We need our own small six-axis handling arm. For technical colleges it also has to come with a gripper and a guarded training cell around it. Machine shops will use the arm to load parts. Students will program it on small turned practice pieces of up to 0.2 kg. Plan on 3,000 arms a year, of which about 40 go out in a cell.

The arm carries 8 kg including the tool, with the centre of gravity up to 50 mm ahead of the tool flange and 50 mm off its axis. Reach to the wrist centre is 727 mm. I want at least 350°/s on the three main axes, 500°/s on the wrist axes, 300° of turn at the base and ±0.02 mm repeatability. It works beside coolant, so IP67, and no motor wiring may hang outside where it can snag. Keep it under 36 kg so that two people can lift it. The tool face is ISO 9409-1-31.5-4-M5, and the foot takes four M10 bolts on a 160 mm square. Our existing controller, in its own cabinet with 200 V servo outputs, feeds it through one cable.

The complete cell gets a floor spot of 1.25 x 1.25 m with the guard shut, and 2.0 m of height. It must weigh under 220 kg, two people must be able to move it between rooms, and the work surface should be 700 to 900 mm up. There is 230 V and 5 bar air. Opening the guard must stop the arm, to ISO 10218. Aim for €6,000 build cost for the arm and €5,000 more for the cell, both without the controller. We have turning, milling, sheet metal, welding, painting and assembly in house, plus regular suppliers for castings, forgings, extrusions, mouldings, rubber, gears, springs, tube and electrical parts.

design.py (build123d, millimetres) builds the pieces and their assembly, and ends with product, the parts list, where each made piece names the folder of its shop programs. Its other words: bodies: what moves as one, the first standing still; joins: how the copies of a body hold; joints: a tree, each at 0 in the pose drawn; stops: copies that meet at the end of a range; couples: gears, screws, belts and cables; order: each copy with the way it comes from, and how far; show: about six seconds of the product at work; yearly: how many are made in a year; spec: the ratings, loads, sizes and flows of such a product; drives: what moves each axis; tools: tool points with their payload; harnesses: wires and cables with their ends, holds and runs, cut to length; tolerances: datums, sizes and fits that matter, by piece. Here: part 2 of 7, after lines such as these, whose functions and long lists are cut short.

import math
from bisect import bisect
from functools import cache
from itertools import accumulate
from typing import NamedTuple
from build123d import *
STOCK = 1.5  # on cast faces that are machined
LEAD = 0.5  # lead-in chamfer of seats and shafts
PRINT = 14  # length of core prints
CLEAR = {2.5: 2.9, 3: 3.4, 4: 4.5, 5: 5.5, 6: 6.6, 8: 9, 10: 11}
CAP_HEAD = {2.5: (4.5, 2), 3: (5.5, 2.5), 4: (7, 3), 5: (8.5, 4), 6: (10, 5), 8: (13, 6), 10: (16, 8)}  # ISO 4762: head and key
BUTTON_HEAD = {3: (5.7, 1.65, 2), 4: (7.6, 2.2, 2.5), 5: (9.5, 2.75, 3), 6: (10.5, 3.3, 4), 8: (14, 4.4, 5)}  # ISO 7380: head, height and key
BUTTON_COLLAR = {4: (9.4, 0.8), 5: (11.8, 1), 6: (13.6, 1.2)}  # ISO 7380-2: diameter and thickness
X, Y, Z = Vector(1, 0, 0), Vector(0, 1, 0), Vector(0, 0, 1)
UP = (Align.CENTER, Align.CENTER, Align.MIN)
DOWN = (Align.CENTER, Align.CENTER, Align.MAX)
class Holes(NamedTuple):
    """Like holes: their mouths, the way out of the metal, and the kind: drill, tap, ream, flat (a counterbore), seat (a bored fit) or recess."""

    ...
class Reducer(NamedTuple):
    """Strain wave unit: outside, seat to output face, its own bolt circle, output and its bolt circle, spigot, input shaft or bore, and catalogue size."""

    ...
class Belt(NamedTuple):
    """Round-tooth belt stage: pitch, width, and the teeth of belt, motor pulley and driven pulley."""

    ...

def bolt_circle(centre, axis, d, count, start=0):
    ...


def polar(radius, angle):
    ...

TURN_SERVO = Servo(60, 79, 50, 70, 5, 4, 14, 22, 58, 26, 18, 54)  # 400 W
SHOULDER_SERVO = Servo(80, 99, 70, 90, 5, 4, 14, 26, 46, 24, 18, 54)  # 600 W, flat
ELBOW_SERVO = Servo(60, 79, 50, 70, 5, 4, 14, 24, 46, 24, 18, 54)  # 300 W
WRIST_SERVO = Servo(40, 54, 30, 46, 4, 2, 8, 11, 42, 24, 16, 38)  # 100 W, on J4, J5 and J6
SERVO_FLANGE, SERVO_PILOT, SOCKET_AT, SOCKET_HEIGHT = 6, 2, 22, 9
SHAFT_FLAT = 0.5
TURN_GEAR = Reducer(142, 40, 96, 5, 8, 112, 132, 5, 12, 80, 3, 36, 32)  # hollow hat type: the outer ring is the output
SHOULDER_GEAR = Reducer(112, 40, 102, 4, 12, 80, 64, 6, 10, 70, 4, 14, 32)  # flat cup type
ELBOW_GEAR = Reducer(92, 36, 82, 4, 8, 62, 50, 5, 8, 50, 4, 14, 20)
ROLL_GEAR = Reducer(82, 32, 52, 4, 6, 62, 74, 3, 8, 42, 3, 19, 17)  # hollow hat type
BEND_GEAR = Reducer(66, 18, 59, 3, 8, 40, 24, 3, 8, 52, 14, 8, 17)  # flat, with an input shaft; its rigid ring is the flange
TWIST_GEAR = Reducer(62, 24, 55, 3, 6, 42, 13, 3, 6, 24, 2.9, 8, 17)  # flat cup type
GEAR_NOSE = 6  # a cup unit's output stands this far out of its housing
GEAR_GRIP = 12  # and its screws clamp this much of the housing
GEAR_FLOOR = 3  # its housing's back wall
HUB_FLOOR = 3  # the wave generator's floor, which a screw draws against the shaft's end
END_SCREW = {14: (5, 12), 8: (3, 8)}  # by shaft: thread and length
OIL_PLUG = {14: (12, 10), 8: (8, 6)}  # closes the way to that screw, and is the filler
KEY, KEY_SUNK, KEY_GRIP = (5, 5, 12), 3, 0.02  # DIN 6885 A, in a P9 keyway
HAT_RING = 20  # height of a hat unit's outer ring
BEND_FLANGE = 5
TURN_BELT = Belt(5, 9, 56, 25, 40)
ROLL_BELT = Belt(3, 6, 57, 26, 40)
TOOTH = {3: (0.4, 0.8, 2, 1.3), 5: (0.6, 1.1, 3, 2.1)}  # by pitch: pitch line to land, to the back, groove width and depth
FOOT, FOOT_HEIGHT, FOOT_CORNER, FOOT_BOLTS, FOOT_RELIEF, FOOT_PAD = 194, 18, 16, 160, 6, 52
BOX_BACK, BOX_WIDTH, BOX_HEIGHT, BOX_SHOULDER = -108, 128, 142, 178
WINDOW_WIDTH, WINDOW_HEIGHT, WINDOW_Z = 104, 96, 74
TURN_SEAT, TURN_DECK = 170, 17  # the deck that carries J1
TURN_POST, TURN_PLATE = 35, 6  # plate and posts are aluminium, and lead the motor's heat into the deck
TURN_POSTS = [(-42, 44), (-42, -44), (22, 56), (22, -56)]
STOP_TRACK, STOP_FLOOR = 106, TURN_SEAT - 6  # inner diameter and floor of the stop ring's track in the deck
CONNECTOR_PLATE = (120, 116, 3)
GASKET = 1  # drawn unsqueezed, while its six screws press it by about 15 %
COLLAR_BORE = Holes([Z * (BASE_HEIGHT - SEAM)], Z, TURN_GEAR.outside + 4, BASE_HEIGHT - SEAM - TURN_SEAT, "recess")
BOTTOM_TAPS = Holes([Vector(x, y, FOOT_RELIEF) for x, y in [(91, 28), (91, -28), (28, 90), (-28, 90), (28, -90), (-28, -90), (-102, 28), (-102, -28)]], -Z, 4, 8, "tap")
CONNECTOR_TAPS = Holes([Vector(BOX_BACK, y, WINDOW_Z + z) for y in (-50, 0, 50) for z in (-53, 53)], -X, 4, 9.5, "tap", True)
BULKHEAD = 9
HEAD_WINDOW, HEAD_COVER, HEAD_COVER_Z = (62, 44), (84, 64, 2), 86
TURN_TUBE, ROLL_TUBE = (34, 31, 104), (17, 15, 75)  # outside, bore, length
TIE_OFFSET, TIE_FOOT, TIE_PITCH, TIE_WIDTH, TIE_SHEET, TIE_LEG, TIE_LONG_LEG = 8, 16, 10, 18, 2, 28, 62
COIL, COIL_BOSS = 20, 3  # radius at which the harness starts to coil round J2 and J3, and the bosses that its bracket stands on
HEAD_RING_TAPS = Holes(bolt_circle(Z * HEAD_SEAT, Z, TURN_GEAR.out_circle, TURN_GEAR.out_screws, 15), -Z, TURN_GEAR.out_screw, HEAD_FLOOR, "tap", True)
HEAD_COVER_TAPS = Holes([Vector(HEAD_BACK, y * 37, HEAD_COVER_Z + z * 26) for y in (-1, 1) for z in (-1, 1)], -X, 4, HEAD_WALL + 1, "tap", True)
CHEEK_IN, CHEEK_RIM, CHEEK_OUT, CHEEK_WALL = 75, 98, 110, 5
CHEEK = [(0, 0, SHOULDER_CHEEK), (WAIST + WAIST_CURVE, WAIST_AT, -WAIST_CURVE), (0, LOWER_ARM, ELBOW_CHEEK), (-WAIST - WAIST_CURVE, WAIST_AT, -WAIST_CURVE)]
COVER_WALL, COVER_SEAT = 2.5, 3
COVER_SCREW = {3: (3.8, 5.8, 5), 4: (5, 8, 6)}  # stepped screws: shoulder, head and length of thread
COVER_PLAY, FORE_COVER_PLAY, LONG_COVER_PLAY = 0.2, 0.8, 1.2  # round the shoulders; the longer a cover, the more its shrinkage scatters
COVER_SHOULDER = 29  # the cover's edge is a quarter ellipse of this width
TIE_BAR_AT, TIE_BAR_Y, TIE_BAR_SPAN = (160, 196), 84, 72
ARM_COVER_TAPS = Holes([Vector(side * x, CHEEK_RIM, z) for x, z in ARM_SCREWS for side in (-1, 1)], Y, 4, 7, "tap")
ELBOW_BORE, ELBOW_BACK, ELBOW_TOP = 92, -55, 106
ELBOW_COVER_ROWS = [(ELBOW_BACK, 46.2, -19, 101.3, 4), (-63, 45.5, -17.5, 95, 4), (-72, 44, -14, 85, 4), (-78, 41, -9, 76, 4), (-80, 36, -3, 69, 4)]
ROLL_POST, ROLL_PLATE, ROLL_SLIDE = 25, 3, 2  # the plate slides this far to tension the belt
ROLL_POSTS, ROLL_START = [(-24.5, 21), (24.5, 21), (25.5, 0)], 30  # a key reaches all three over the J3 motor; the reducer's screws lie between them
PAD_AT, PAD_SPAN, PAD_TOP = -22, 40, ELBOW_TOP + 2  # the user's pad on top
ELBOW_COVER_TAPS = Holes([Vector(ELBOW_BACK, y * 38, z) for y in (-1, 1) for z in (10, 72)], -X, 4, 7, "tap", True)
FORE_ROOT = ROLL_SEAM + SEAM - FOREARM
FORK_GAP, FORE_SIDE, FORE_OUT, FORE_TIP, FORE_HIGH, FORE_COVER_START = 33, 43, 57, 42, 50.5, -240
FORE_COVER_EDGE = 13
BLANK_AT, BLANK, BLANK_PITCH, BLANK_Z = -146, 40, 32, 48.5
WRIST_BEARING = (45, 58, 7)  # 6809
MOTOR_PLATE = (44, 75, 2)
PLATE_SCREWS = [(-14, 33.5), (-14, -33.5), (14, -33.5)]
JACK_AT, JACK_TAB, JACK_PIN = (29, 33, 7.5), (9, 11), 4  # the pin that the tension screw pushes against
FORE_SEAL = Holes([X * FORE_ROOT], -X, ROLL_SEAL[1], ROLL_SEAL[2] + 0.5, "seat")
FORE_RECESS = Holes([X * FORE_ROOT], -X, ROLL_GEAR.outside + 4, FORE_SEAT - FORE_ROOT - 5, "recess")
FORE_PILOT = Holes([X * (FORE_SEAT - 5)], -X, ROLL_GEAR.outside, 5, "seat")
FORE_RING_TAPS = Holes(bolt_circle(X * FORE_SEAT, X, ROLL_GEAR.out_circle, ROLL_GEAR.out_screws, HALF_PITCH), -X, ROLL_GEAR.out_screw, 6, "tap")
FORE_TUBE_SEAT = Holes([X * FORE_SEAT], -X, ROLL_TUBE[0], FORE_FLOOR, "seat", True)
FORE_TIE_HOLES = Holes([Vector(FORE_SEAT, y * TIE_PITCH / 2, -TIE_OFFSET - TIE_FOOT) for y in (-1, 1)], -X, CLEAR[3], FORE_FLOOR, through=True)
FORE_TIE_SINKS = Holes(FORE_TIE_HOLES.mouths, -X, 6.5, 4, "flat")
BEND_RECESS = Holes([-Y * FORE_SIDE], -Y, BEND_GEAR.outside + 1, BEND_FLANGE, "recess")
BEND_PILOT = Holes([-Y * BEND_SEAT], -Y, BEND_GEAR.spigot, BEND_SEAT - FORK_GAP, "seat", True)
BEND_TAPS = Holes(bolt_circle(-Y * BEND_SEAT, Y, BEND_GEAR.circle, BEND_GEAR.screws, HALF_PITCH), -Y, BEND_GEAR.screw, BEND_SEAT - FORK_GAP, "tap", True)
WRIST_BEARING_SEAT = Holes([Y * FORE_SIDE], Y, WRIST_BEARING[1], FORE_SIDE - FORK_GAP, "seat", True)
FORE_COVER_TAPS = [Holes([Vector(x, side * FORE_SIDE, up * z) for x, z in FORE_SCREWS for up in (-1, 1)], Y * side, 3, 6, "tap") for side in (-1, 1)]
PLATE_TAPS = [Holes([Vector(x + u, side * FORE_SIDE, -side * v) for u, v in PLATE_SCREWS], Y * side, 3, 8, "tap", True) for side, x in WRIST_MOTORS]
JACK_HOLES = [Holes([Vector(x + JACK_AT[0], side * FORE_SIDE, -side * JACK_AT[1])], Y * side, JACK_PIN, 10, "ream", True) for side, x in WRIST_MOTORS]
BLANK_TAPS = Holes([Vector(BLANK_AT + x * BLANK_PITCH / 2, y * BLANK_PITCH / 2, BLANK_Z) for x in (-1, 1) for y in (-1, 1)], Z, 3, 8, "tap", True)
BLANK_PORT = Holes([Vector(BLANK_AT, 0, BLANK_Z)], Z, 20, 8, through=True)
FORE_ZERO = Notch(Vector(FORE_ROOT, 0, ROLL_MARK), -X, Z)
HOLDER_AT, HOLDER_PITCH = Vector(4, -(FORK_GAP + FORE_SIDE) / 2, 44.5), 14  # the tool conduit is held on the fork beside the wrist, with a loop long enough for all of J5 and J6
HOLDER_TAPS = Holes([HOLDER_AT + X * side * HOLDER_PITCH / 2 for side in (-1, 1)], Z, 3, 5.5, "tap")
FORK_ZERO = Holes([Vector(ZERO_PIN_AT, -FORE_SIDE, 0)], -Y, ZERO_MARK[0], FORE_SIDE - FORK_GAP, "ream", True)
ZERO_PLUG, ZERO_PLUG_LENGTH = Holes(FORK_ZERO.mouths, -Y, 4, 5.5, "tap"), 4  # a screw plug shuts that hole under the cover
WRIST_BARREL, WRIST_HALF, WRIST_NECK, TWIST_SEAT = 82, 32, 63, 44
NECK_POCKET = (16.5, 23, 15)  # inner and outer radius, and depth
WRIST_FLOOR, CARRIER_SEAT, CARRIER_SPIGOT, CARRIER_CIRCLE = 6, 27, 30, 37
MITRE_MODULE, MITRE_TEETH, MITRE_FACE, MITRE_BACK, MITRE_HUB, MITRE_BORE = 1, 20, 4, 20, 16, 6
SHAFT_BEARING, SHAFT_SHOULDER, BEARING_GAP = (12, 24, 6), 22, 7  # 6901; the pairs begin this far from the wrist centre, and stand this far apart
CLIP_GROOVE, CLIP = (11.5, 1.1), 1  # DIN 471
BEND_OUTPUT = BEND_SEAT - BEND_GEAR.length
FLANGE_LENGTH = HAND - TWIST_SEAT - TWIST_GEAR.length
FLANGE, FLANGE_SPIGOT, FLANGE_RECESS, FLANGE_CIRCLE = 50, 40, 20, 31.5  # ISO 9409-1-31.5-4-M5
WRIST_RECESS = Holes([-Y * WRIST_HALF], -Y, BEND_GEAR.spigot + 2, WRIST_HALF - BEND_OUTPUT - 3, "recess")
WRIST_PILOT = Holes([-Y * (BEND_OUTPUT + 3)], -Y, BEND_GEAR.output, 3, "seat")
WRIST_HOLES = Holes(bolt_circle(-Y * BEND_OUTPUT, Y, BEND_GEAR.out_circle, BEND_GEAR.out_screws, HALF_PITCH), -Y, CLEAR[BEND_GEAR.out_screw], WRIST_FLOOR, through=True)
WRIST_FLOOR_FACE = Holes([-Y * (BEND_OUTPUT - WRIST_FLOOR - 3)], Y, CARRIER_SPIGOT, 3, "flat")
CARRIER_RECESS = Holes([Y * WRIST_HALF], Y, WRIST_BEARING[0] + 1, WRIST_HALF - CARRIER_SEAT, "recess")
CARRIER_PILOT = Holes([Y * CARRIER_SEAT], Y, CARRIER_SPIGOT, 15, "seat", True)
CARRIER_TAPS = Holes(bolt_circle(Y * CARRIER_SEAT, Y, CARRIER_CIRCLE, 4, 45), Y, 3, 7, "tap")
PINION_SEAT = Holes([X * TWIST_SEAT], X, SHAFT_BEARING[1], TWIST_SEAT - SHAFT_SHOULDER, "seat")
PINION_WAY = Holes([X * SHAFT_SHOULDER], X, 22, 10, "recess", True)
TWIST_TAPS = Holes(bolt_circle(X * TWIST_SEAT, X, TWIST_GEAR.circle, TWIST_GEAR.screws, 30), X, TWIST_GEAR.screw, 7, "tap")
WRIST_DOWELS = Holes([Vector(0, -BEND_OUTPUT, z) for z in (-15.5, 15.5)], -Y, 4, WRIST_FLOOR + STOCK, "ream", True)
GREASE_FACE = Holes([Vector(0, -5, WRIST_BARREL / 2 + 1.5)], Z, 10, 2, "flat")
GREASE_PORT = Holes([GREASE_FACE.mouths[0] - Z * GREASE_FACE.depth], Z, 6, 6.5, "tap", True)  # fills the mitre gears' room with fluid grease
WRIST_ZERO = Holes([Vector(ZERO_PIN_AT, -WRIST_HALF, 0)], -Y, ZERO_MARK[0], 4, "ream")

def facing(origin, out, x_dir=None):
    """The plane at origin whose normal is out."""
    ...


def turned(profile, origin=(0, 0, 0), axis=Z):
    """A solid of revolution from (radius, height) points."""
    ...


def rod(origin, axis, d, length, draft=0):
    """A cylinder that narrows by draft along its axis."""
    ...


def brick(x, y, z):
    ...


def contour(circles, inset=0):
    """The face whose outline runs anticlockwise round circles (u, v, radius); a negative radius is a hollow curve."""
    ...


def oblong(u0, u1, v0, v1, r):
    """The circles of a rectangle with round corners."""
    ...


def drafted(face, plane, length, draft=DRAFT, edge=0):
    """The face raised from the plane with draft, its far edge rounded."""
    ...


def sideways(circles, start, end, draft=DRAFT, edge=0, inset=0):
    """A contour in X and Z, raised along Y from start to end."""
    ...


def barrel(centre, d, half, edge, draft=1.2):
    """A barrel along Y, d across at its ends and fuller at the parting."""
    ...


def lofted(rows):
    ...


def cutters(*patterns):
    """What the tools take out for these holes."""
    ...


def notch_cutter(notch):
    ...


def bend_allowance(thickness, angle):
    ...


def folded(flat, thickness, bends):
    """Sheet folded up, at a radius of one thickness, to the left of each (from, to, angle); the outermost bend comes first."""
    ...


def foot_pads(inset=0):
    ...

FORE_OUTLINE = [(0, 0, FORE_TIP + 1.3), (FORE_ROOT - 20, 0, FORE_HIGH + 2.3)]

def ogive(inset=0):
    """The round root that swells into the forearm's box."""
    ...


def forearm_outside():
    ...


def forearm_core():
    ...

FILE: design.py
def make_forearm():
    with BuildPart() as forearm:
        add(forearm_outside())
        add(forearm_core(), mode=Mode.SUBTRACT)
        add(brick((FORE_ROOT - 10, FORE_ROOT), (-99, 99), (-99, 99)), mode=Mode.SUBTRACT)
        for side in ((-99, -FORE_SIDE), (FORE_SIDE, 99)):
            add(brick((FORE_COVER_START - 0.5, 99), side, (-99, 99)), mode=Mode.SUBTRACT)
        add(brick((BLANK_AT - BLANK, BLANK_AT + BLANK), (-BLANK, BLANK), (BLANK_Z, 99)), mode=Mode.SUBTRACT)
        add(brick((HOLDER_AT.X - HOLDER_PITCH - 1, FORE_TIP), (-FORE_OUT, 0), (HOLDER_AT.Z, 99)), mode=Mode.SUBTRACT)
        add(cutters(FORE_SEAL, FORE_RECESS, FORE_PILOT, FORE_TUBE_SEAT, BEND_RECESS, BEND_PILOT, WRIST_BEARING_SEAT), mode=Mode.SUBTRACT)
        add(cutters(FORE_RING_TAPS, FORE_TIE_HOLES, FORE_TIE_SINKS, BEND_TAPS, *FORE_COVER_TAPS, *PLATE_TAPS, *JACK_HOLES, BLANK_TAPS, BLANK_PORT, FORK_ZERO, ZERO_PLUG, HOLDER_TAPS), mode=Mode.SUBTRACT)
        add(notch_cutter(FORE_ZERO), mode=Mode.SUBTRACT)
    return forearm.part


# ================================================================== wrist body
@cache
def wrist_outside():
    with BuildPart() as wrist:
        add(barrel(Vector(), WRIST_BARREL, WRIST_HALF + STOCK, 0, 1.5))
        add(turned([(0, 0), (WRIST_NECK / 2, 0), (WRIST_NECK / 2, TWIST_SEAT + STOCK), (0, TWIST_SEAT + STOCK + 1.2)], axis=X).rotate(Axis.X, 90))
        add(rod(-Y * (WRIST_HALF + 2), Y, WRIST_RECESS.d - 2 * STOCK, WRIST_RECESS.depth + 2 - STOCK, 3), mode=Mode.SUBTRACT)
    return wrist.part


@cache
def wrist_core():
    floor, room, way = WRIST_FLOOR - BEND_OUTPUT + STOCK, WRIST_BARREL / 2 - 7, CARRIER_SPIGOT / 2 - STOCK
    with BuildPart() as core:
        add(turned([(0, floor), (room - 4, floor), (room, floor + 4), (room, 9), (room - 4, 13), (way, 13), (way, WRIST_HALF), (way - 1, WRIST_HALF + PRINT), (0, WRIST_HALF + PRINT)], axis=Y))
        add(brick((SHAFT_SHOULDER - 4, 99), (-20, 14), (-99, 99)), mode=Mode.SUBTRACT)
        add(rod(X * 10, X, PINION_WAY.d - 2 * STOCK, TWIST_SEAT - 8 + PRINT, 0.5))
        (inner, outer), start, end = NECK_POCKET[:2], TWIST_SEAT - NECK_POCKET[2], TWIST_SEAT + STOCK
        add(turned([(0, end), (inner, end), (inner + 0.5, start + 2), (inner + 2, start), (outer - 2, start), (outer - 0.5, start + 2), (outer, end), (outer - 0.5, end + PRINT), (0, end + PRINT)], axis=X))
    return core.part


def make_wrist_body():
    with BuildPart() as wrist:
        add(wrist_outside())
        add(wrist_core(), mode=Mode.SUBTRACT)
        add(brick((-99, TWIST_SEAT), (-WRIST_HALF, WRIST_HALF), (-99, 99)), mode=Mode.INTERSECT)
        add(cutters(WRIST_RECESS, WRIST_PILOT, WRIST_FLOOR_FACE, CARRIER_RECESS, CARRIER_PILOT, PINION_SEAT, PINION_WAY), mode=Mode.SUBTRACT)
        add(cutters(WRIST_HOLES, CARRIER_TAPS, TWIST_TAPS, WRIST_DOWELS, GREASE_FACE, GREASE_PORT, WRIST_ZERO), mode=Mode.SUBTRACT)
    return wrist.part


# ================================================================== moulded covers
def screw_bosses(taps, height):
    return [rod(m + taps.out * height, -taps.out, 2.6 * taps.d + 3, height + 2, 1) for m in taps.mouths]


def screw_wells(taps, height, play=COVER_PLAY):
    """Moulded wells for the screws, whose heads lie COVER_SEAT above the rim."""
    shoulder, head, _ = COVER_SCREW[taps.d]
    well, hole = (head + play) / 2 + 0.15, (shoulder + play) / 2
    return [turned([(0, 0), (hole, 0), (hole + 0.1, COVER_SEAT), (well, COVER_SEAT), (well + 0.02 * height, height), (0, height)], m, taps.out) for m in taps.mouths]


def dome(wall):
    rise, run = CHEEK_OUT - CHEEK_RIM - wall, COVER_SHOULDER - wall
    rows = [(rise * s, wall + run * (1 - c) + 0.4 * s) for c, s in (polar(1, t) for t in range(0, 91, 15))]
    return Solid.make_loft([(Plane.XZ.offset(-CHEEK_RIM - y) * contour(CHEEK, inset)).outer_wire() for y, inset in rows])


def arm_cover_outside():
    return dome(0) - screw_wells(ARM_COVER_TAPS, 12, LONG_COVER_PLAY)


def arm_cover_room():
    return dome(COVER_WALL) - screw_bosses(ARM_COVER_TAPS, 12)


def make_arm_cover():
    with BuildPart() as cover:
        add(arm_cover_outside())
        add(arm_cover_room(), mode=Mode.SUBTRACT)
    return cover.part


def forearm_cover_body(inset):
    with BuildPart() as body:
        add(sideways(FORE_OUTLINE, FORE_SIDE, FORE_OUT - inset, 2, FORE_COVER_EDGE - inset, inset + FORE_SIDE * math.tan(math.radians(1.7))))
        add(ogive(inset), mode=Mode.INTERSECT)
        add(sideways(oblong(FORE_COVER_START + inset, 99, -80, 80, 10), FORE_SIDE, 70, 3), mode=Mode.INTERSECT)
    return body.part


def forearm_cover_outside():
    return forearm_cover_body(0) - screw_wells(FORE_COVER_TAPS[1], 16, FORE_COVER_PLAY)


def forearm_cover_room():
    return forearm_cover_body(COVER_WALL - 0.5) - screw_bosses(FORE_COVER_TAPS[1], 16)


def make_forearm_cover():
    with BuildPart() as cover:
        add(forearm_cover_outside())
        add(forearm_cover_room(), mode=Mode.SUBTRACT)
    return cover.part


USER_SOCKET = Holes([Vector(ELBOW_COVER_ROWS[-1][0], -14, 16)], -X, 16.2, 3, through=True)  # so low that an angled M12 plug clears the lower arm's web
AIR_PORTS = Holes([Vector(ELBOW_COVER_ROWS[-1][0], 16, z) for z in (30, 50)], -X, 12.2, 3, through=True)
ELBOW_WELL_OPEN = 8


def elbow_cover_outside():
    ports = [rod(m + X * h.depth, -X, h.d, 5, -2) for h in (USER_SOCKET, AIR_PORTS) for m in h.mouths]
    wells = screw_wells(ELBOW_COVER_TAPS, 28)
    slots = [drafted(contour([(0, 0, 4), (8, 0, 4)]), facing(m - X * ELBOW_WELL_OPEN, -X, Y * m.Y), 20, -1.5) for m in ELBOW_COVER_TAPS.mouths]  # the wells open to the sides
    return lofted(ELBOW_COVER_ROWS) - wells - slots - ports


def elbow_cover_room():
    rows = [(ELBOW_BACK, 43, -16, 97.5, 4), (-62, 42.4, -14.6, 92, 4), (-70, 41, -11.6, 83, 4), (-75, 38.6, -8, 76, 4), (USER_SOCKET.mouths[0].X + USER_SOCKET.depth, 35, -3.5, 70, 4)]
    return lofted(rows) - screw_bosses(ELBOW_COVER_TAPS, 28)


def make_elbow_cover():
    with BuildPart() as cover:
        add(elbow_cover_outside())
        add(elbow_cover_room(), mode=Mode.SUBTRACT)
    return cover.part


# ================================================================== turned pieces of the arm
def tube_profile(outside, bore, length):
    """A guide tube, pressed in at its top; below the seat it is slimmer, so that it passes its own bore."""
    seat, r = outside / 2 + 0.025, outside / 2 - 0.2
    return [(r - 0.3, 0), (r, 0.3), (r, length - 9), (seat, length - 8), (seat, length - 1), (r, length)], [(bore / 2 + 0.3, length), (bore / 2, length - 0.3), (bore / 2, 0.3), (bore / 2 + 0.3, 0)]


def make_guide_tube(size):
    with BuildPart() as tube:
        with BuildSketch(Plane.XZ):
            Polygon(*sum(tube_profile(*size), []), align=None)
        revolve(axis=Axis.Z)
    return tube.part


def tip_radius(belt, teeth):
    return round(belt.radius(teeth) - TOOTH[belt.pitch][0], 2)


def grooves(belt, teeth):
    """The tooth gaps of a pulley, one of them on +X."""
    _, _, width, depth = TOOTH[belt.pitch]
    with BuildSketch() as gaps:
        with PolarLocations(tip_radius(belt, teeth) - depth + width, teeth):
            SlotOverall(2 * width, width)
    return gaps.sketch


class CupPulley(NamedTuple):
    """The pulley on a hollow input shaft: the shaft's end and its screws, and the pulley's length up to that end."""

    belt: Belt
    gear: Reducer
    end: float
    circle: float
    screw: float
    screws: int
    length: float
    web: float

    @property
    def holes(self):
        return Holes(bolt_circle(Z * self.length, Z, self.circle, self.screws), Z, CLEAR[self.screw], self.web, through=True)

    @property
    def profile(self):
        tip, face, top = tip_radius(self.belt, self.belt.driven), self.belt.width + 2, self.length + 2
        hub, end, bore = round(tip - TOOTH[self.belt.pitch][3] - 0.2, 1), self.end / 2, self.gear.shaft / 2
        inside = [(end + 0.3, top), (end, top - 0.3), (end, self.length), (bore, self.length), (bore, self.length - self.web), (end, self.length - self.web), (end, 0)]
        return [(tip - 0.3, 0), (tip, 0.3), (tip, face), (hub, face), (hub, top)], inside


TURN_PULLEY = CupPulley(TURN_BELT, TURN_GEAR, 54, 45, 4, 6, 36, 6)
ROLL_PULLEY = CupPulley(ROLL_BELT, ROLL_GEAR, 32, 25.5, 3, 4, 19.5, 4)


def make_cup_pulley(size):
    with BuildPart() as pulley:
        with BuildSketch(Plane.XZ):
            Polygon(*sum(size.profile, []), align=None)
        revolve(axis=Axis.Z)
        extrude(grooves(size.belt, size.belt.driven), size.belt.width + 2, mode=Mode.SUBTRACT)
        add(cutters(size.holes), mode=Mode.SUBTRACT)
    return pulley.part


GEAR_SEAT, CLIP_AT = 8, SHAFT_SHOULDER + 2 * SHAFT_BEARING[2] + BEARING_GAP  # along a mitre shaft, from the wrist centre
JOURNAL_END, SHAFT_END = 43.6, 54

def shaft_profile(end):
    gear, journal, tail, step = MITRE_BORE / 2 - 0.01, SHAFT_BEARING[0] / 2 + 0.005, WRIST_SERVO.shaft / 2 - 0.01, JOURNAL_END
    points = [(gear - 0.3, GEAR_SEAT), (gear, GEAR_SEAT + 0.3), (gear, MITRE_BACK), (7.5, MITRE_BACK), (7.5, SHAFT_SHOULDER), (journal, SHAFT_SHOULDER)]
    return points + [(journal, step - LEAD), (journal - LEAD, step), (tail, step), (tail, end - LEAD), (tail - LEAD, end)]


def shaft_flats(end):
    """Height, from and to of the flats for the gear's set screw and for the pulley or wave generator."""
    return [(MITRE_BORE / 2 - SHAFT_FLAT, GEAR_SEAT, MITRE_BACK - 0.5), (WRIST_SERVO.shaft / 2 - SHAFT_FLAT, JOURNAL_END + 0.3, end)]


def make_mitre_shaft():
    with BuildPart() as shaft:
        with BuildSketch(Plane.XZ):
            Polygon((0, GEAR_SEAT), *shaft_profile(SHAFT_END), (0, SHAFT_END), align=None)
            with Locations((CLIP_GROOVE[0] / 2, CLIP_AT)):
                Rectangle(1, CLIP_GROOVE[1], align=Align.MIN, mode=Mode.SUBTRACT)
        revolve(axis=Axis.Z)
        add([brick((flat, 5), (-5, 5), (start, end)) for flat, start, end in shaft_flats(SHAFT_END)], mode=Mode.SUBTRACT)
        add(cutters(end_tap(WRIST_SERVO.shaft, SHAFT_END)), mode=Mode.SUBTRACT)
    return shaft.part


CARRIER_END, CARRIER_LIP = FORE_SIDE, 2
CARRIER_HOLES = Holes(bolt_circle(Z * CARRIER_END, Z, CARRIER_CIRCLE, 4, 45), Z, CLEAR[3], CARRIER_END - CARRIER_SEAT, through=True)
CARRIER_SINKS = Holes(CARRIER_HOLES.mouths, Z, 6, 5, "flat")


def carrier_profile():
    spigot, journal, bore, start = CARRIER_SPIGOT / 2 - 0.01, WRIST_BEARING[0] / 2 + 0.005, SHAFT_BEARING[1] / 2, SHAFT_SHOULDER - 1.5
    outside = [(spigot - LEAD, start), (spigot, start + LEAD), (spigot, CARRIER_SEAT), (journal - LEAD, CARRIER_SEAT), (journal, CARRIER_SEAT + LEAD)]
    outside += [(journal, CARRIER_END - CARRIER_LIP), (journal + 1.5, CARRIER_END - CARRIER_LIP), (journal + 1.5, CARRIER_END)]
    near, far = SHAFT_SHOULDER + SHAFT_BEARING[2], CLIP_AT - SHAFT_BEARING[2]  # the land between the two bearings
    return outside, [(bore + LEAD, CARRIER_END), (bore, CARRIER_END - LEAD), (bore, far), (bore - 1.2, far), (bore - 1.2, near), (bore, near), (bore, start + LEAD), (bore + LEAD, start)]


def make_bearing_carrier():
    with BuildPart() as carrier:
        with BuildSketch(Plane.XZ):
            Polygon(*sum(carrier_profile(), []), align=None)
        revolve(axis=Axis.Z)
        add(cutters(CARRIER_HOLES, CARRIER_SINKS), mode=Mode.SUBTRACT)
    return carrier.part


FLANGE_FLOOR, FLANGE_SKIRT = 4, 3
FLANGE_HOLES = Holes(bolt_circle(Z * (FLANGE_FLOOR - FLANGE_LENGTH), Z, TWIST_GEAR.out_circle, TWIST_GEAR.out_screws), Z, CLEAR[3], FLANGE_FLOOR, through=True)
FLANGE_TAPS = Holes(bolt_circle((0, 0, 0), Z, FLANGE_CIRCLE, 4, 45), Z, 5, FLANGE_LENGTH, "tap", True)
FLANGE_DOWEL = Holes([Y * FLANGE_CIRCLE / 2], Z, 5, FLANGE_LENGTH, "ream", True)


def flange_profile():
    """The tool face is z = 0; the skirt centres on the reducer's output."""
    back, skirt, spigot, recess = -FLANGE_LENGTH, TWIST_GEAR.output / 2, FLANGE_SPIGOT / 2 - 0.01, FLANGE_RECESS / 2
    outside = [(FLANGE / 2, back - FLANGE_SKIRT), (FLANGE / 2, -6.5), (FLANGE / 2 - LEAD, -6), (spigot, -6), (spigot, -LEAD), (spigot - LEAD, 0)]
    front = [(recess + LEAD, 0), (recess, -LEAD), (recess, back + FLANGE_FLOOR), (2, back + FLANGE_FLOOR), (2, back)]
    return outside, front, [(skirt, back), (skirt, back - FLANGE_SKIRT + LEAD), (skirt + LEAD, back - FLANGE_SKIRT)]


def make_tool_flange():
    with BuildPart() as flange:
        with BuildSketch(Plane.XZ):
            Polygon(*sum(flange_profile(), []), align=None)
        revolve(axis=Axis.Z)
        add(cutters(FLANGE_HOLES, FLANGE_TAPS, FLANGE_DOWEL), mode=Mode.SUBTRACT)
    return flange.part


# J1's stop: at 172 degrees each way the dog's nose meets the ring's. The ring stands firm against the drive's 216 N m and slips at 600,
# so that the stretched arm with its load, 305 J at full speed, is braked within 46 degrees; the noses then bear 9.4 kN
NOSE_FLANK = 4  # both noses reach this many degrees each way
STOP_RING, STOP_NOSE, STOP_PLAY = (144, 10), 6.5, 0.5  # diameter and height; its lip lies under the reducer's housing
RING_STRIP, RING_WAVES, RING_GRIP = 0.4, 60, 0.04  # of the tolerance ring
DOG_STRAP, DOG_NOSE, DOG_SEAT, DOG_NOTCH, DOG_SPAN = 9, 6, 4, 10, 54  # the metal under the screws' heads, their notches, and half the strap's arc
DOG_RADII, DOG_SCREWS = (TURN_GEAR.output / 2 + 1, TURN_GEAR.outside / 2 - STOP_PLAY), range(4, 8)  # it passes the lip seal, and takes four of the ring's screws
DOG_HOLES = Holes([Vector(m.X, m.Y, -DOG_SEAT) for k, m in enumerate(HEAD_RING_TAPS.mouths) if k in DOG_SCREWS], -Z, CLEAR[TURN_GEAR.out_screw], DOG_SEAT, through=True)


def sector(inner, outer, half, middle=0):
    """The part of a ring that reaches half each way from the angle middle."""
    with BuildSketch() as part:
        Circle(outer)
        Circle(inner, mode=Mode.SUBTRACT)
        Polygon((0, 0), polar(2 * outer, middle - half), polar(2 * outer, middle + half), align=None, mode=Mode.INTERSECT)
    return part.sketch


def stop_ring_profile(top):
    """Outside and inside, each from the underside up to top."""
    r, bore, lip, under = STOP_RING[0] / 2, TURN_GEAR.output / 2 + STOP_PLAY, STOP_TRACK / 2 + STOP_PLAY, TURN_SEAT - STOP_FLOOR - STOP_PLAY
    return [(r - LEAD, 0), (r, 3 * LEAD), (r, top)], [(lip, 0), (lip, under), (bore, under), (bore, top)]


def make_stop_ring():
    outside, inside = stop_ring_profile(STOP_RING[1])
    with BuildPart() as ring:
        with BuildSketch(Plane.XZ):
            Polygon(*outside, *inside[::-1], align=None)
        revolve(axis=Axis.Z)
        with BuildSketch(Plane.XY.offset(STOP_RING[1])):
            add(sector(inside[-1][0], outside[-1][0], NOSE_FLANK))
        extrude(amount=STOP_NOSE)
    return ring.part


def make_tolerance_ring():
    """A strip that lies in the collar's bore; its waves press on the stop ring."""
    r, crest, height = COLLAR_BORE.d / 2, STOP_RING[0] / 2 - RING_GRIP, STOP_RING[1]
    with BuildPart() as ring:
        add(make_ring(2 * (r - RING_STRIP), 2 * r, height))
        with Locations((0, 0, height / 2)), PolarLocations(crest, RING_WAVES):
            Box(r - crest - RING_STRIP / 2, 2, height - 3, align=(Align.MIN, Align.CENTER, Align.CENTER))
    return ring.part


def dog_outline():
    return sector(*DOG_RADII, DOG_SPAN, 180)


def make_stop_dog():
    """It hangs under J1's outer ring, whose face is z = 0; its screws' heads are sunk, so that the stop ring's nose passes them."""
    with BuildPart() as dog:
        extrude(dog_outline(), DOG_STRAP, -Z)
        extrude(sector(*DOG_RADII, NOSE_FLANK, 180), DOG_STRAP + DOG_NOSE, -Z)
        with BuildSketch(Plane.XY.offset(-DOG_SEAT)):
            for m in DOG_HOLES.mouths:
                SlotCenterPoint(polar(TURN_GEAR.outside / 2, math.degrees(math.atan2(m.Y, m.X))), (m.X, m.Y), DOG_NOTCH)
        extrude(amount=-DOG_STRAP, mode=Mode.SUBTRACT)
        add(cutters(DOG_HOLES), mode=Mode.SUBTRACT)
    return dog.part


# ================================================================== sheet pieces
class Sheet(NamedTuple):
    """A blank with its cut holes, its bends, and the holes that are drilled and tapped afterwards."""

    flat: Sketch
    thickness: float
    bends: list = []
    taps: list = []


def make_sheet(sheet):
    with BuildPart() as part:
        add(folded(sheet.flat, sheet.thickness, sheet.bends))
        if sheet.taps:
            add(cutters(*sheet.taps), mode=Mode.SUBTRACT)
    return part.part


def sheet_taps(spots, thickness, d):
    return Holes([Vector(x, y, thickness) for x, y, *_ in spots], Z, d, thickness, "tap", True)


def motor_screws(servo, turn=0):
    return bolt_circle((0, 0, 0), Z, servo.circle, servo.screws, 45 + turn)


def turn_motor_plate():
    posts = [(TURN_BELT.centres + x, y) for x, y in TURN_POSTS]
    with BuildSketch() as flat:
        add(contour([(-24, -24, 8), (*posts[1], 9), (*posts[3], 10), (TURN_BELT.centres + 28, 0, 6), (*posts[2], 10), (*posts[0], 9), (-24, 24, 8)]))
        Circle(TURN_SERVO.pilot / 2 + 0.2, mode=Mode.SUBTRACT)
        with Locations(posts):
            SlotCenterToCenter(3, CLEAR[5], mode=Mode.SUBTRACT)
        with Locations((TURN_BELT.centres, 0)):
            Circle(TURN_TUBE[0] / 2 + 1.5, mode=Mode.SUBTRACT)
    tie_holes = Holes([Vector(TURN_BELT.centres + TIE_OFFSET + TIE_FOOT, y * TIE_PITCH / 2, TURN_PLATE) for y in (-1, 1)], Z, CLEAR[3], TURN_PLATE, through=True)
    return Sheet(flat.sketch, TURN_PLATE, taps=[sheet_taps(motor_screws(TURN_SERVO), TURN_PLATE, TURN_SERVO.screw), tie_holes])


def roll_motor_plate():
    """It is forked round the guide tube and ends above the J3 motor, so that it comes straight out at the back."""
    posts, prong = [(ROLL_BELT.centres - z, y) for y, z in ROLL_POSTS], ROLL_BELT.centres + TIE_WIDTH / 2 - 5
    with BuildSketch() as flat:
        add(contour([(-15, -16, 5), (*posts[0], 5), (prong, posts[0][1], 5), (prong, posts[2][1], 5), (*posts[1], 5), (-15, 16, 5)]))
        Circle(WRIST_SERVO.pilot / 2 + 0.2, mode=Mode.SUBTRACT)
        with Locations(posts):
            SlotCenterToCenter(ROLL_SLIDE, CLEAR[4], mode=Mode.SUBTRACT)
        SlotCenterPoint((2 * ROLL_BELT.centres, 0), (ROLL_BELT.centres, 0), ROLL_TUBE[0] + 3, mode=Mode.SUBTRACT)
        with Locations([(ROLL_BELT.centres + x * TIE_PITCH / 2, -TIE_OFFSET - TIE_FOOT) for x in (-1, 1)]):
            Circle(CLEAR[3] / 2, mode=Mode.SUBTRACT)
    return Sheet(flat.sketch, ROLL_PLATE, taps=[sheet_taps(motor_screws(WRIST_SERVO, 90), ROLL_PLATE, WRIST_SERVO.screw)])


def wrist_motor_plate():
    (length, width, t), (tab, rise) = MOTOR_PLATE, JACK_TAB
    start, zone, edge = length / 2 - 2 * t, bend_allowance(t, 90), width / 2
    with BuildSketch() as flat:
        RectangleRounded(length, width, 2)
        with Locations((start - 1, edge - tab - t)):  # relief beside the tab
            Rectangle(20, 20, align=Align.MIN, mode=Mode.SUBTRACT)
        add(contour(oblong(start - 9, start + zone + rise - 2 * t, edge - tab, edge, 4)))
        Circle(WRIST_SERVO.pilot / 2 + 0.2, mode=Mode.SUBTRACT)
        with Locations(PLATE_SCREWS):
            SlotCenterToCenter(3, CLEAR[3], mode=Mode.SUBTRACT)
        with Locations(motor_screws(WRIST_SERVO, 90)):
            Circle(CLEAR[WRIST_SERVO.screw] / 2, mode=Mode.SUBTRACT)
    jack = Holes([Vector(length / 2, *JACK_AT[1:])], X, 3, t, "tap", True)
    return Sheet(flat.sketch, t, [((start + zone / 2, edge), (start + zone / 2, edge - tab), 90)], [jack])


TIE_HOLES = [Vector(-TIE_FOOT, y * TIE_PITCH / 2) for y in (-1, 1)]
TIE_WAIST = 7  # from the leg's end to the waist that takes the cable tie


def tie_bracket(leg=TIE_LEG):
    start, zone = -2 * TIE_SHEET, bend_allowance(TIE_SHEET, 90)
    end = start + zone + leg - 2 * TIE_SHEET
    with BuildSketch() as flat:
        add(contour(oblong(-TIE_FOOT - 5, end, -TIE_WIDTH / 2, TIE_WIDTH / 2, 2)))
        with Locations([(end - TIE_WAIST, y * TIE_WIDTH / 2) for y in (-1, 1)]):
            RectangleRounded(5, 8, 1, mode=Mode.SUBTRACT)
    bends = [((start + zone / 2, TIE_WIDTH / 2), (start + zone / 2, -TIE_WIDTH / 2), 90)]
    return Sheet(flat.sketch, TIE_SHEET, bends, [sheet_taps(TIE_HOLES, TIE_SHEET, 3)])


AXIS_HOLES = [Vector(0, y * TIE_PITCH / 2) for y in (-1, 1)]


def axis_bracket():
    """The tie goes round a bridge between two slots, and holds the harness across the radius."""
    with BuildSketch() as flat:
        add(contour(oblong(-5, COIL + 10, -TIE_WIDTH / 2, TIE_WIDTH / 2, 4)))
        with Locations(AXIS_HOLES):
            Circle(CLEAR[3] / 2, mode=Mode.SUBTRACT)
        with Locations((COIL, 0)), GridLocations(10, 0, 2, 1):
            SlotOverall(9, 5, rotation=90, mode=Mode.SUBTRACT)
    return Sheet(flat.sketch, TIE_SHEET)


def tie_bar():
    """The tie goes round a bridge between two slots."""
    with BuildSketch() as flat:
        SlotCenterToCenter(TIE_BAR_SPAN, 9)
        RectangleRounded(30, TIE_WIDTH, 4)
        with GridLocations(TIE_BAR_SPAN, 0, 2, 1):
            Circle(CLEAR[3] / 2, mode=Mode.SUBTRACT)
        with GridLocations(10, 0, 2, 1):
            SlotOverall(9, 5, rotation=90, mode=Mode.SUBTRACT)
    return Sheet(flat.sketch, TIE_SHEET)


def cover_plate(width, height, thickness, spots, screw, corner=5):
    with BuildSketch() as flat:
        RectangleRounded(width, height, corner)
        with Locations(spots):
            Circle(CLEAR[screw] / 2, mode=Mode.SUBTRACT)
    return Sheet(flat.sketch, thickness)


def head_cover():
    return cover_plate(*HEAD_COVER, [(m.Y, m.Z - HEAD_COVER_Z) for m in HEAD_COVER_TAPS.mouths], 4)


def blank_plate():
    return cover_plate(BLANK, BLANK, 2, [(m.X - BLANK_AT, m.Y) for m in BLANK_TAPS.mouths], 3, 3)


def bottom_plate():
    near, far = FOOT / 2 - FOOT_PAD - 2, FOOT / 2 - 1
    with BuildSketch() as flat:
        add(contour([(BOX_BACK + 6, -near + 5, 5), (-near + 5, -far + 5, 5), (near - 5, -far + 5, 5), (far - 5, -near + 5, 5), (far - 5, near - 5, 5), (near - 5, far - 5, 5), (-near + 5, far - 5, 5), (BOX_BACK + 6, near - 5, 5)]))
        add(foot_pads(-1.5), mode=Mode.SUBTRACT)
        with Locations([(m.X, m.Y) for m in BOTTOM_TAPS.mouths]):
            Circle(CLEAR[4] / 2, mode=Mode.SUBTRACT)
    return Sheet(flat.sketch, 2)


# Seen from behind the base
HOOD_AT, HOOD, HOOD_HOLES, HOOD_CUTOUT = (29, 0), (43, 73, 56), (32, 83), (33, 65)  # size 10B
BASE_SOCKET_AT, BASE_AIR_AT = (-37, 28), [(-37, -4), (-37, -28)]
BOARD, BOARD_AT, BOARD_HOLES, BOARD_SPACER = (22, 46, 1.6), (-8, 22), [(0, -19), (0, 19)], 3.5
BATTERY, BATTERY_AT, CLIP_SCREW_AT = (14.5, 25), (-4, -26), (-18, -26)
CONNECTOR_SCREWS = [(-m.Y, m.Z - WINDOW_Z) for m in CONNECTOR_TAPS.mouths]
HOOD_SCREWS = [(HOOD_AT[0] + x * HOOD_HOLES[0] / 2, HOOD_AT[1] + y * HOOD_HOLES[1] / 2) for x in (-1, 1) for y in (-1, 1)]
BOARD_SCREWS = [(BOARD_AT[0] + x, BOARD_AT[1] + y) for x, y in BOARD_HOLES]


def connector_plate():
    t = CONNECTOR_PLATE[2]
    with BuildSketch() as flat:
        add(cover_plate(*CONNECTOR_PLATE, CONNECTOR_SCREWS, 4).flat)
        with Locations(HOOD_AT):
            RectangleRounded(*HOOD_CUTOUT, 2, mode=Mode.SUBTRACT)
        with Locations(BASE_SOCKET_AT):
            Circle(USER_SOCKET.d / 2, mode=Mode.SUBTRACT)
        with Locations(BASE_AIR_AT):
            Circle(AIR_PORTS.d / 2, mode=Mode.SUBTRACT)
        with Locations(HOOD_SCREWS):
            Circle(CLEAR[4] / 2, mode=Mode.SUBTRACT)
    return Sheet(flat.sketch, t, taps=[sheet_taps([*BOARD_SCREWS, CLIP_SCREW_AT], t, 3)])


def connector_gasket():
    with BuildSketch() as flat:
        add(cover_plate(*CONNECTOR_PLATE, CONNECTOR_SCREWS, 4).flat)
        RectangleRounded(WINDOW_WIDTH, WINDOW_HEIGHT, 8, mode=Mode.SUBTRACT)
    return Sheet(flat.sketch, GASKET)


def make_battery_board():
    with BuildPart() as board:
        Box(*BOARD, align=UP)
        with Locations(BOARD_HOLES):
            Hole(1.6)
    return board.part


# ================================================================== tool: adapter, fingers and brackets (tool frame: z out of the flange)
ADAPTER, ADAPTER_RECESS = (100, 48, 16), 3
GRIPPER, GRIPPER_HOLES, JAW, JAW_STROKE = (94, 46, 33), (76, 36), (26, 16, 12), 16
FINGER, FINGER_FOOT, FINGER_GAP, FINGER_VEE, FINGER_ROOT = (14, 20, 44), 6, 5, 3.5, 2.5
FINGER_TIP, FINGER_TAPER_AT, FINGER_PAD, FINGER_RELIEF = 10, 20, 24, 1.5  # the back tapers to the tip, and the face is relieved above its pad
JAW_OPEN = 7
ADAPTER_FACE = ADAPTER[2] - ADAPTER_RECESS
JAW_FACE = ADAPTER_FACE + GRIPPER[2] + 2
JAW_SCREWS = [Vector(FINGER_GAP / 2 + 21, y, JAW_FACE) for y in (-4.5, 4.5)]
ADAPTER_PILOT = Holes([-Z * ADAPTER_RECESS], -Z, FLANGE_SPIGOT, ADAPTER_RECESS, "seat")
ADAPTER_HOLES = Holes([m + Z * ADAPTER_FACE for m in FLANGE_TAPS.mouths], Z, CLEAR[5], ADAPTER_FACE, through=True)
ADAPTER_SINKS = Holes(ADAPTER_HOLES.mouths, Z, 9.5, 6, "flat")
ADAPTER_DOWEL = Holes([FLANGE_DOWEL.mouths[0] + Z * ADAPTER_FACE], Z, 5, ADAPTER_FACE, "ream", True)
ADAPTER_TAPS = Holes([Vector(x * GRIPPER_HOLES[0] / 2, y * GRIPPER_HOLES[1] / 2, ADAPTER_FACE) for x in (-1, 1) for y in (-1, 1)], Z, 4, 9, "tap")
FINGER_HOLES = Holes([m + Z * FINGER_FOOT for m in JAW_SCREWS], Z, CLEAR[3], FINGER_FOOT, through=True)
FINGER_DOWELS = Holes([Vector(FINGER_GAP / 2 + 8.5, y, JAW_FACE) for y in (-4.5, 4.5)], -Z, 3, 6, "ream")


def make_gripper_adapter():
    with BuildPart() as adapter:
        with BuildSketch(Plane.XY.offset(-ADAPTER_RECESS)):
            RectangleRounded(*ADAPTER[:2], 2)
        extrude(amount=ADAPTER[2])
        add(cutters(ADAPTER_PILOT, ADAPTER_HOLES, ADAPTER_SINKS, ADAPTER_DOWEL, ADAPTER_TAPS), mode=Mode.SUBTRACT)
    return adapter.part


def finger_outline():
    """Seen from the side: x and z."""
    face, back, heel, tip = FINGER_GAP / 2, FINGER_GAP / 2 + FINGER[0], FINGER_GAP / 2 + JAW[0], JAW_FACE + FINGER[2]
    outside = [(heel, JAW_FACE), (heel, JAW_FACE + FINGER_FOOT), (back, JAW_FACE + FINGER_FOOT), (back, JAW_FACE + FINGER_TAPER_AT), (face + FINGER_TIP, tip)]
    return [(face + FINGER_RELIEF, JAW_FACE), *outside, (face, tip), (face, tip - FINGER_PAD), (face + FINGER_RELIEF, tip - FINGER_PAD - 4 * FINGER_RELIEF)]


def make_finger():
    with BuildPart() as finger:
        with BuildSketch(Plane.XZ):
            Polygon(*finger_outline(), align=None)
            for corner in (3, -1):
                fillet(vertices().sort_by_distance(finger_outline()[corner])[0], FINGER_ROOT)
        extrude(amount=FINGER[1] / 2, both=True)
        with BuildSketch(Plane.XY.offset(JAW_FACE)):  # the vee that centres a peg
            Polygon((FINGER_GAP / 2, -FINGER_VEE), (FINGER_GAP / 2 + FINGER_VEE, 0), (FINGER_GAP / 2, FINGER_VEE), align=None)
        extrude(amount=FINGER[2], mode=Mode.SUBTRACT)
        add(cutters(FINGER_HOLES, FINGER_DOWELS), mode=Mode.SUBTRACT)
    return finger.part


# The valve bracket's origin lies midway between the pad's screws, with y forward. Its foot carries the valves, its front rises
# from the elbow, and its deck runs back over the valves and carries the conduit's arch.
VALVE_BRACKET, VALVE_FRONT, VALVE_DECK, VALVE_TAIL = (92, 60, 2), 14, 66, (60, 82)  # width, height and sheet; the tail's width and length
CONDUIT, CONDUIT_TIE_AT, TIE_HOLE = 13, (6, 39), 7  # the ties pass holes this far plus a hole's width behind the front, and this far off the middle
HOSE_WINDOW = (26, 14, 14)  # width, height and lower edge above the foot
VALVES, VALVE_PITCH, MANIFOLD, MANIFOLD_AT = (10, 92, 21), 11, (52, 44, 24), -59
VALVE_SCREWS = [(x, MANIFOLD_AT + y) for x in (-21, 21) for y in (-14, 14)]
LEAD_TIE_AT = (-VALVE_TAIL[0] / 2 + 7, -VALVE_TAIL[1] - 6)


def valve_bracket():
    width, height, t = VALVE_BRACKET
    zone = bend_allowance(t, 90)
    first = VALVE_FRONT - 2 * t + zone / 2
    second = first + zone + height - 4 * t
    front = second + zone / 2 - 2 * t  # where the deck's front edge would lie in the flat
    with BuildSketch() as flat:
        add(contour(oblong(-width / 2, width / 2, -VALVE_FRONT, front + VALVE_DECK, 3)))
        add(contour(oblong(-VALVE_TAIL[0] / 2, VALVE_TAIL[0] / 2, -VALVE_TAIL[1] - VALVE_FRONT, 0, 4)))
        with GridLocations(PAD_SPAN, 0, 2, 1):
            Circle(CLEAR[5] / 2, mode=Mode.SUBTRACT)
        with Locations((0, front + VALVE_FRONT)), GridLocations(PAD_SPAN, 0, 2, 1):  # a key reaches the pad's screws
            Circle(CLEAR[6] / 2, mode=Mode.SUBTRACT)
        with Locations((0, front + CONDUIT_TIE_AT[0] + TIE_HOLE)), GridLocations(2 * CONDUIT_TIE_AT[1], 0, 2, 1):
            Circle(TIE_HOLE / 2, mode=Mode.SUBTRACT)
        with Locations((0, first + zone / 2 - t + HOSE_WINDOW[2] + HOSE_WINDOW[1] / 2)):
            SlotOverall(*HOSE_WINDOW[:2], mode=Mode.SUBTRACT)
        with Locations(VALVE_SCREWS):
            Circle(CLEAR[3] / 2, mode=Mode.SUBTRACT)
        with Locations(LEAD_TIE_AT):
            Circle(TIE_HOLE / 2, mode=Mode.SUBTRACT)
    return Sheet(flat.sketch, t, [((-width / 2, y), (width / 2, y), 90) for y in (second, first)])


HOLDER, HOLDER_TIE_AT, HOLDER_SKEW = (24, 12, 2), 17, -20  # the tongue of the conduit's holder at the wrist: length, width and sheet; its waist and its slant
HOLDER_TONGUE = Pos(HOLDER_PITCH / 2, 0) * Rot(0, 0, HOLDER_SKEW)


def conduit_holder():
    """Its origin lies midway between its screws; the conduit lies on the tongue, and the tie goes round the waist."""
    length, width, t = HOLDER
    with BuildSketch() as flat:
        SlotCenterToCenter(HOLDER_PITCH, width)
        with Locations(HOLDER_TONGUE):
            with Locations((length / 2, 0)):
                RectangleRounded(length, width, 2)
            with Locations([(HOLDER_TIE_AT, side * width / 2) for side in (-1, 1)]):
                RectangleRounded(5, 5, 1, mode=Mode.SUBTRACT)
        with GridLocations(HOLDER_PITCH, 0, 2, 1):
            Circle(CLEAR[3] / 2, mode=Mode.SUBTRACT)
    return Sheet(flat.sketch, t)


# ================================================================== standard parts
@cache
def make_cap_screw(d, length):
    head, key = CAP_HEAD[d]
    with BuildPart() as screw:
        Cylinder(head / 2, d, align=UP)
        Cylinder(d / 2, length, align=DOWN)
        with BuildSketch(Plane.XY.offset(d)):
            RegularPolygon(key / 2, 6, major_radius=False)
        extrude(amount=-0.55 * d, mode=Mode.SUBTRACT)
    return screw.part


@cache
def make_flanged_screw(d, length):
    """A button head with a collar, which spreads its load on plastics."""
    collar, thickness = BUTTON_COLLAR[d]
    with BuildPart() as screw:
        add(make_button_screw(d, length))
        Cylinder(collar / 2, thickness, align=UP)
        with BuildSketch(Plane.XY.offset(BUTTON_HEAD[d][1])):
            RegularPolygon(BUTTON_HEAD[d][2] / 2, 6, major_radius=False)
        extrude(amount=-0.6 * BUTTON_HEAD[d][1], mode=Mode.SUBTRACT)
    return screw.part


@cache
def make_button_screw(d, length):
    head, height, key = BUTTON_HEAD[d]
    with BuildPart() as screw:
        add(turned([(0, -length), (d / 2, -length), (d / 2, 0), (head / 2, 0), (head / 2, 0.2 * height), (0.42 * head, 0.65 * height), (0.3 * head, height), (0, height)]))
        with BuildSketch(Plane.XY.offset(height)):
            RegularPolygon(key / 2, 6, major_radius=False)
        extrude(amount=-0.6 * height, mode=Mode.SUBTRACT)
    return screw.part


@cache
def make_set_screw(d, length):
    with BuildPart() as screw:
        add(turned([(0, -length), (0.33 * d, -length), (d / 2, 0.17 * d - length), (d / 2, 0), (0, 0)]))
        with BuildSketch():
            RegularPolygon(d / 4, 6, major_radius=False)
        extrude(amount=-0.45 * length, mode=Mode.SUBTRACT)
    return screw.part


@cache
def make_dowel(d, length):
    with BuildPart() as pin:
        Cylinder(d / 2, length, align=UP)
        chamfer(pin.edges().filter_by(GeomType.CIRCLE), 0.4)
    return pin.part


@cache
def make_ring(bore, outside, length):
    """A spacer or a washer."""
    with BuildPart() as ring:
        Cylinder(outside / 2, length, align=UP)
        Hole(bore / 2)
    return ring.part


def post_tap(d, length):
    return Holes([-Z * length], -Z, d, 2.5 * d, "tap")


@cache
def make_spacer_stud(d, flats, length, stud):
    """A hexagon post: its shoulder is z = 0, its stud points to +z, and its other end is tapped."""
    with BuildPart() as post:
        with BuildSketch():
            RegularPolygon(flats / 2, 6, major_radius=False)
        extrude(amount=-length)
        Cylinder(d / 2, stud, align=UP)
        add(cutters(post_tap(d, length)), mode=Mode.SUBTRACT)
    return post.part


@cache
def make_cover_screw(d):
    """Its shoulder stops on the casting and takes the preload, so that its head only holds the cover down."""
    shoulder, head, thread = COVER_SCREW[d]
    with BuildPart() as screw:
        Cylinder(head / 2, d, align=UP)
        Cylinder(shoulder / 2, COVER_SEAT, align=DOWN)
        Cylinder(d / 2, COVER_SEAT + thread, align=DOWN)
        with BuildSketch(Plane.XY.offset(d)):
            RegularPolygon(CAP_HEAD[d][1] / 2, 6, major_radius=False)
        extrude(amount=-0.55 * d, mode=Mode.SUBTRACT)
    return screw.part


@cache
def make_circlip(bore, outside, thickness):
    with BuildPart() as clip:
        add(make_ring(bore, outside, thickness))
        Box(outside, bore / 5, 3 * thickness, align=(Align.MIN, Align.CENTER, Align.CENTER), mode=Mode.SUBTRACT)
    return clip.part


@cache
def make_bearing_ring(size, outer):
    """A sealed ball bearing; its balls go with the inner ring, its seals with the outer."""
    bore, outside, width = size
    r0, r1 = bore / 2, outside / 2
    land, mid, ball, gap = r0 + 0.28 * (r1 - r0), (r0 + r1) / 2, 0.28 * min(width, r1 - r0), 0.04 * outer
    race = [(land + gap, 0), (land + gap, width / 2 - ball - gap), (mid + ball / 2, width / 2 - ball - gap), (mid + ball + gap, width / 2), (mid + ball / 2, width / 2 + ball + gap), (land + gap, width / 2 + ball + gap), (land + gap, width)]
    if outer:
        race = [(r1 - 1, 0), (r1 - 1, 0.3), (race[0][0], 0.3), *race[1:-1], (race[0][0], width - 0.3), (r1 - 1, width - 0.3), (r1 - 1, width)]
    edge, inward = (r1, -0.3) if outer else (r0, 0.3)
    with BuildPart() as ring:
        add(turned([*race, (edge + inward, width), (edge, width - 0.3), (edge, 0.3), (edge + inward, 0)]))
    return ring.part


@cache
def make_lip_seal(size):
    bore, outside, width = size
    r0, r1 = bore / 2, outside / 2
    with BuildPart() as seal:
        add(turned([(r1, 0), (r1, width), (r0 + 1, width), (r0 + 1, 0.5 * width), (r0, 0.3 * width), (r0 + 0.8, 0.5), (r0 + 2, 0.5), (r0 + 2, width - 1.2), (r1 - 1.2, width - 1.2), (r1 - 1.2, 0)]))
    return seal.part


O_RING_CORD, O_RING_GROOVE = 1.5, 1.2


def o_ring_bore(gear):
    return gear.spigot + 4


def make_o_ring(gear):
    with BuildPart() as ring:
        Torus((o_ring_bore(gear) + O_RING_CORD) / 2, O_RING_CORD / 2)
    return ring.part


# ================================================================== servomotors: flange on z = 0, shaft along +z, sockets on +x
def rotor_profile(servo, gap=0):
    """Shaft, front journal, magnets, rear journal, brake disc and code disc."""
    r, drum, brake, code = servo.shaft / 2 + gap / 8, servo.side / 4 + gap, servo.stator + servo.brake / 2, servo.length - servo.encoder / 2
    steps = [(drum, 12, servo.stator - 9), (0.36 * servo.side + gap, brake + 3, brake + 6), (0.3 * servo.cap + gap, code - 1, code)]
    points = [(0, servo.shaft_length), (r - LEAD, servo.shaft_length), (r, servo.shaft_length - LEAD)]
    for radius, start, end in steps:
        points += [(r, gap - start), (radius, gap - start), (radius, -end - gap), (r, -end - gap)]
    return points[:-1] + [(0, points[-1][1])]


def servo_section(servo, start, length):
    """A length of the square body, with its corners relieved for the screws."""
    with BuildPart() as body:
        with BuildSketch(Plane.XY.offset(-start)):
            Rectangle(servo.side, servo.side)
            Circle(servo.corner / 2, mode=Mode.INTERSECT)
            with PolarLocations(servo.circle / 2 + 5, 4, 45):
                SlotCenterToCenter(10, CAP_HEAD[servo.screw][0] + 1.5, mode=Mode.SUBTRACT)
        extrude(amount=-length)
    return body.part


@cache
def make_servo_stator(servo):
    with BuildPart() as stator:
        with BuildSketch():
            Rectangle(servo.side, servo.side)
            Circle(servo.corner / 2, mode=Mode.INTERSECT)
            with Locations(motor_screws(servo)):
                Circle(CLEAR[servo.screw] / 2, mode=Mode.SUBTRACT)
        extrude(amount=-SERVO_FLANGE)
        Cylinder(servo.pilot / 2 - 0.01, SERVO_PILOT, align=UP)
        add(servo_section(servo, SERVO_FLANGE, servo.stator - SERVO_FLANGE))
        add(brick((servo.side / 2, servo.side / 2 + SOCKET_HEIGHT), (-6.5, 6.5), (-SOCKET_AT, -SERVO_FLANGE - 4)))
        add(turned(rotor_profile(servo, 0.4)), mode=Mode.SUBTRACT)
    return stator.part


@cache
def make_servo_brake(servo):
    with BuildPart() as brake:
        add(servo_section(servo, servo.stator, servo.brake))
        add(turned(rotor_profile(servo, 0.4)), mode=Mode.SUBTRACT)
    return brake.part


def cap_taps(servo):
    """Two threads in bosses of the encoder's die-cast cap, for an axis bracket."""
    return Holes([Vector(spot.Y, 0, -servo.length - COIL_BOSS) for spot in AXIS_HOLES], -Z, 3, 5, "tap")


@cache
def make_servo_encoder(servo):
    middle = servo.encoder / 2 - servo.length
    with BuildPart() as encoder:
        with Locations((0, 0, -servo.length)):
            Cylinder(servo.cap / 2, servo.encoder, align=UP)
        fillet(encoder.edges().sort_by(Axis.Z)[0], 2)
        add(brick((0, servo.cap / 2 + 2), (-6, 6), (middle - 3.5, middle + 3.5)))
        add(turned(rotor_profile(servo, 0.4)), mode=Mode.SUBTRACT)
        if servo in (SHOULDER_SERVO, ELBOW_SERVO):
            add([rod(m, Z, 8, COIL_BOSS) for m in cap_taps(servo).mouths])
            add(cutters(cap_taps(servo)), mode=Mode.SUBTRACT)
    return encoder.part


def end_tap(shaft, end):
    """The thread in a shaft's end."""
    d, length = END_SCREW[shaft]
    return Holes([Z * end], Z, d, length - HUB_FLOOR + 1, "tap")


def key_place(servo):
    return Pos(servo.shaft / 2 - KEY_SUNK, 0, servo.shaft_length - 1.5 - KEY[2] / 2)


@cache
def make_key(width=KEY[0]):
    with BuildPart() as key:
        with BuildSketch(Plane.YZ):
            SlotOverall(KEY[2], width, rotation=90)
        extrude(amount=KEY[1])
    return key.part


@cache
def make_servo_rotor(servo):
    with BuildPart() as rotor:
        add(turned(rotor_profile(servo)))
        if servo in (SHOULDER_SERVO, ELBOW_SERVO):
            add([key_place(servo) * make_key(KEY[0] - KEY_GRIP), *cutters(end_tap(servo.shaft, servo.shaft_length))], mode=Mode.SUBTRACT)
        else:
            add(brick((servo.shaft / 2 - SHAFT_FLAT, servo.shaft), (-servo.shaft, servo.shaft), (SERVO_PILOT + 0.5, 40)), mode=Mode.SUBTRACT)
    return rotor.part


# ================================================================== strain wave units: seat on z = 0, output toward +z
def gear_room(gear):
    """Radius of the teeth, top of the wave generator, and radius, height and size of the crossed rollers."""
    teeth = gear.size * 2.54 / 2
    if gear in (TURN_GEAR, ROLL_GEAR):
        return teeth, 0.3 * gear.length, gear.output / 2, gear.length - HAT_RING / 2 - 3, 0.045 * gear.output
    z, size = 0.58 * gear.length - (2 if gear is BEND_GEAR else 1), 0.05 * gear.output
    return teeth, z - size - 4, gear.output / 2, z, size


def gear_floor(gear):
    return 2 - BEND_FLANGE if gear is BEND_GEAR else GEAR_FLOOR


def hub_size(gear):
    """Radius of the wave generator's hub, and the height of the shaft's end in it."""
    ends = {SHOULDER_GEAR: SHOULDER_SERVO.shaft_length - BULKHEAD, ELBOW_GEAR: ELBOW_SERVO.shaft_length - BULKHEAD, TWIST_GEAR: SHAFT_END - TWIST_SEAT}
    return 0.75 * gear.shaft + 1, ends[gear]


def oil_port(gear):
    return Holes([Z * gear.length], Z, *OIL_PLUG[gear.shaft], "tap", True)

def rollers(gear, gap=0):
    *_, r, z, size = gear_room(gear)
    return turned([(r - size - gap, z), (r, z - size - gap), (r + size + gap, z), (r, z + size + gap)])


@cache
def make_roller_ring(gear):
    with BuildPart() as ring:
        add(rollers(gear))
    return ring.part


def housing_screws(gear, z, start):
    return bolt_circle(Z * z, Z, gear.circle, gear.screws, start)


def output_taps(gear, start=0):
    return Holes(bolt_circle(Z * gear.length, Z, gear.out_circle, gear.out_screws, start), Z, gear.out_screw, 1.6 * gear.out_screw, "tap")


def oil_seal_size(gear):
    return gear.output, gear.output + 7, 3


@cache
def make_cup_housing(gear, start):
    teeth, _, race, z, size = gear_room(gear)
    top, hub, (_, seal, width), groove = gear.length - GEAR_NOSE, hub_size(gear)[0] + 0.05, oil_seal_size(gear), o_ring_bore(gear) / 2
    outside = [(gear.spigot / 2 - 1.5, -gear.spigot_length), (gear.spigot / 2 - 0.01, -gear.spigot_length), (gear.spigot / 2 - 0.01, 0), (groove - 0.2, 0), (groove - 0.2, O_RING_GROOVE), (groove + 1.9, O_RING_GROOVE), (groove + 1.9, 0), (gear.outside / 2, 0), (gear.outside / 2, top)]
    inside = [(seal / 2, top), (seal / 2, top - width), (race + 0.3, top - width), (race + 0.3, z - size - 1.5), (teeth, z - size - 1.5), (teeth, GEAR_FLOOR), (hub, GEAR_FLOOR), (hub, 0), (gear.spigot / 2 - 1.5, 0)]
    with BuildPart() as housing:
        add(turned(outside + inside))
        add(rollers(gear, 0.05), mode=Mode.SUBTRACT)
        screws = housing_screws(gear, top, start)
        add(cutters(Holes(screws, Z, CLEAR[gear.screw], top, through=True), Holes(screws, Z, CAP_HEAD[gear.screw][0] + 0.6, top - GEAR_GRIP, "flat")), mode=Mode.SUBTRACT)
    return housing.part
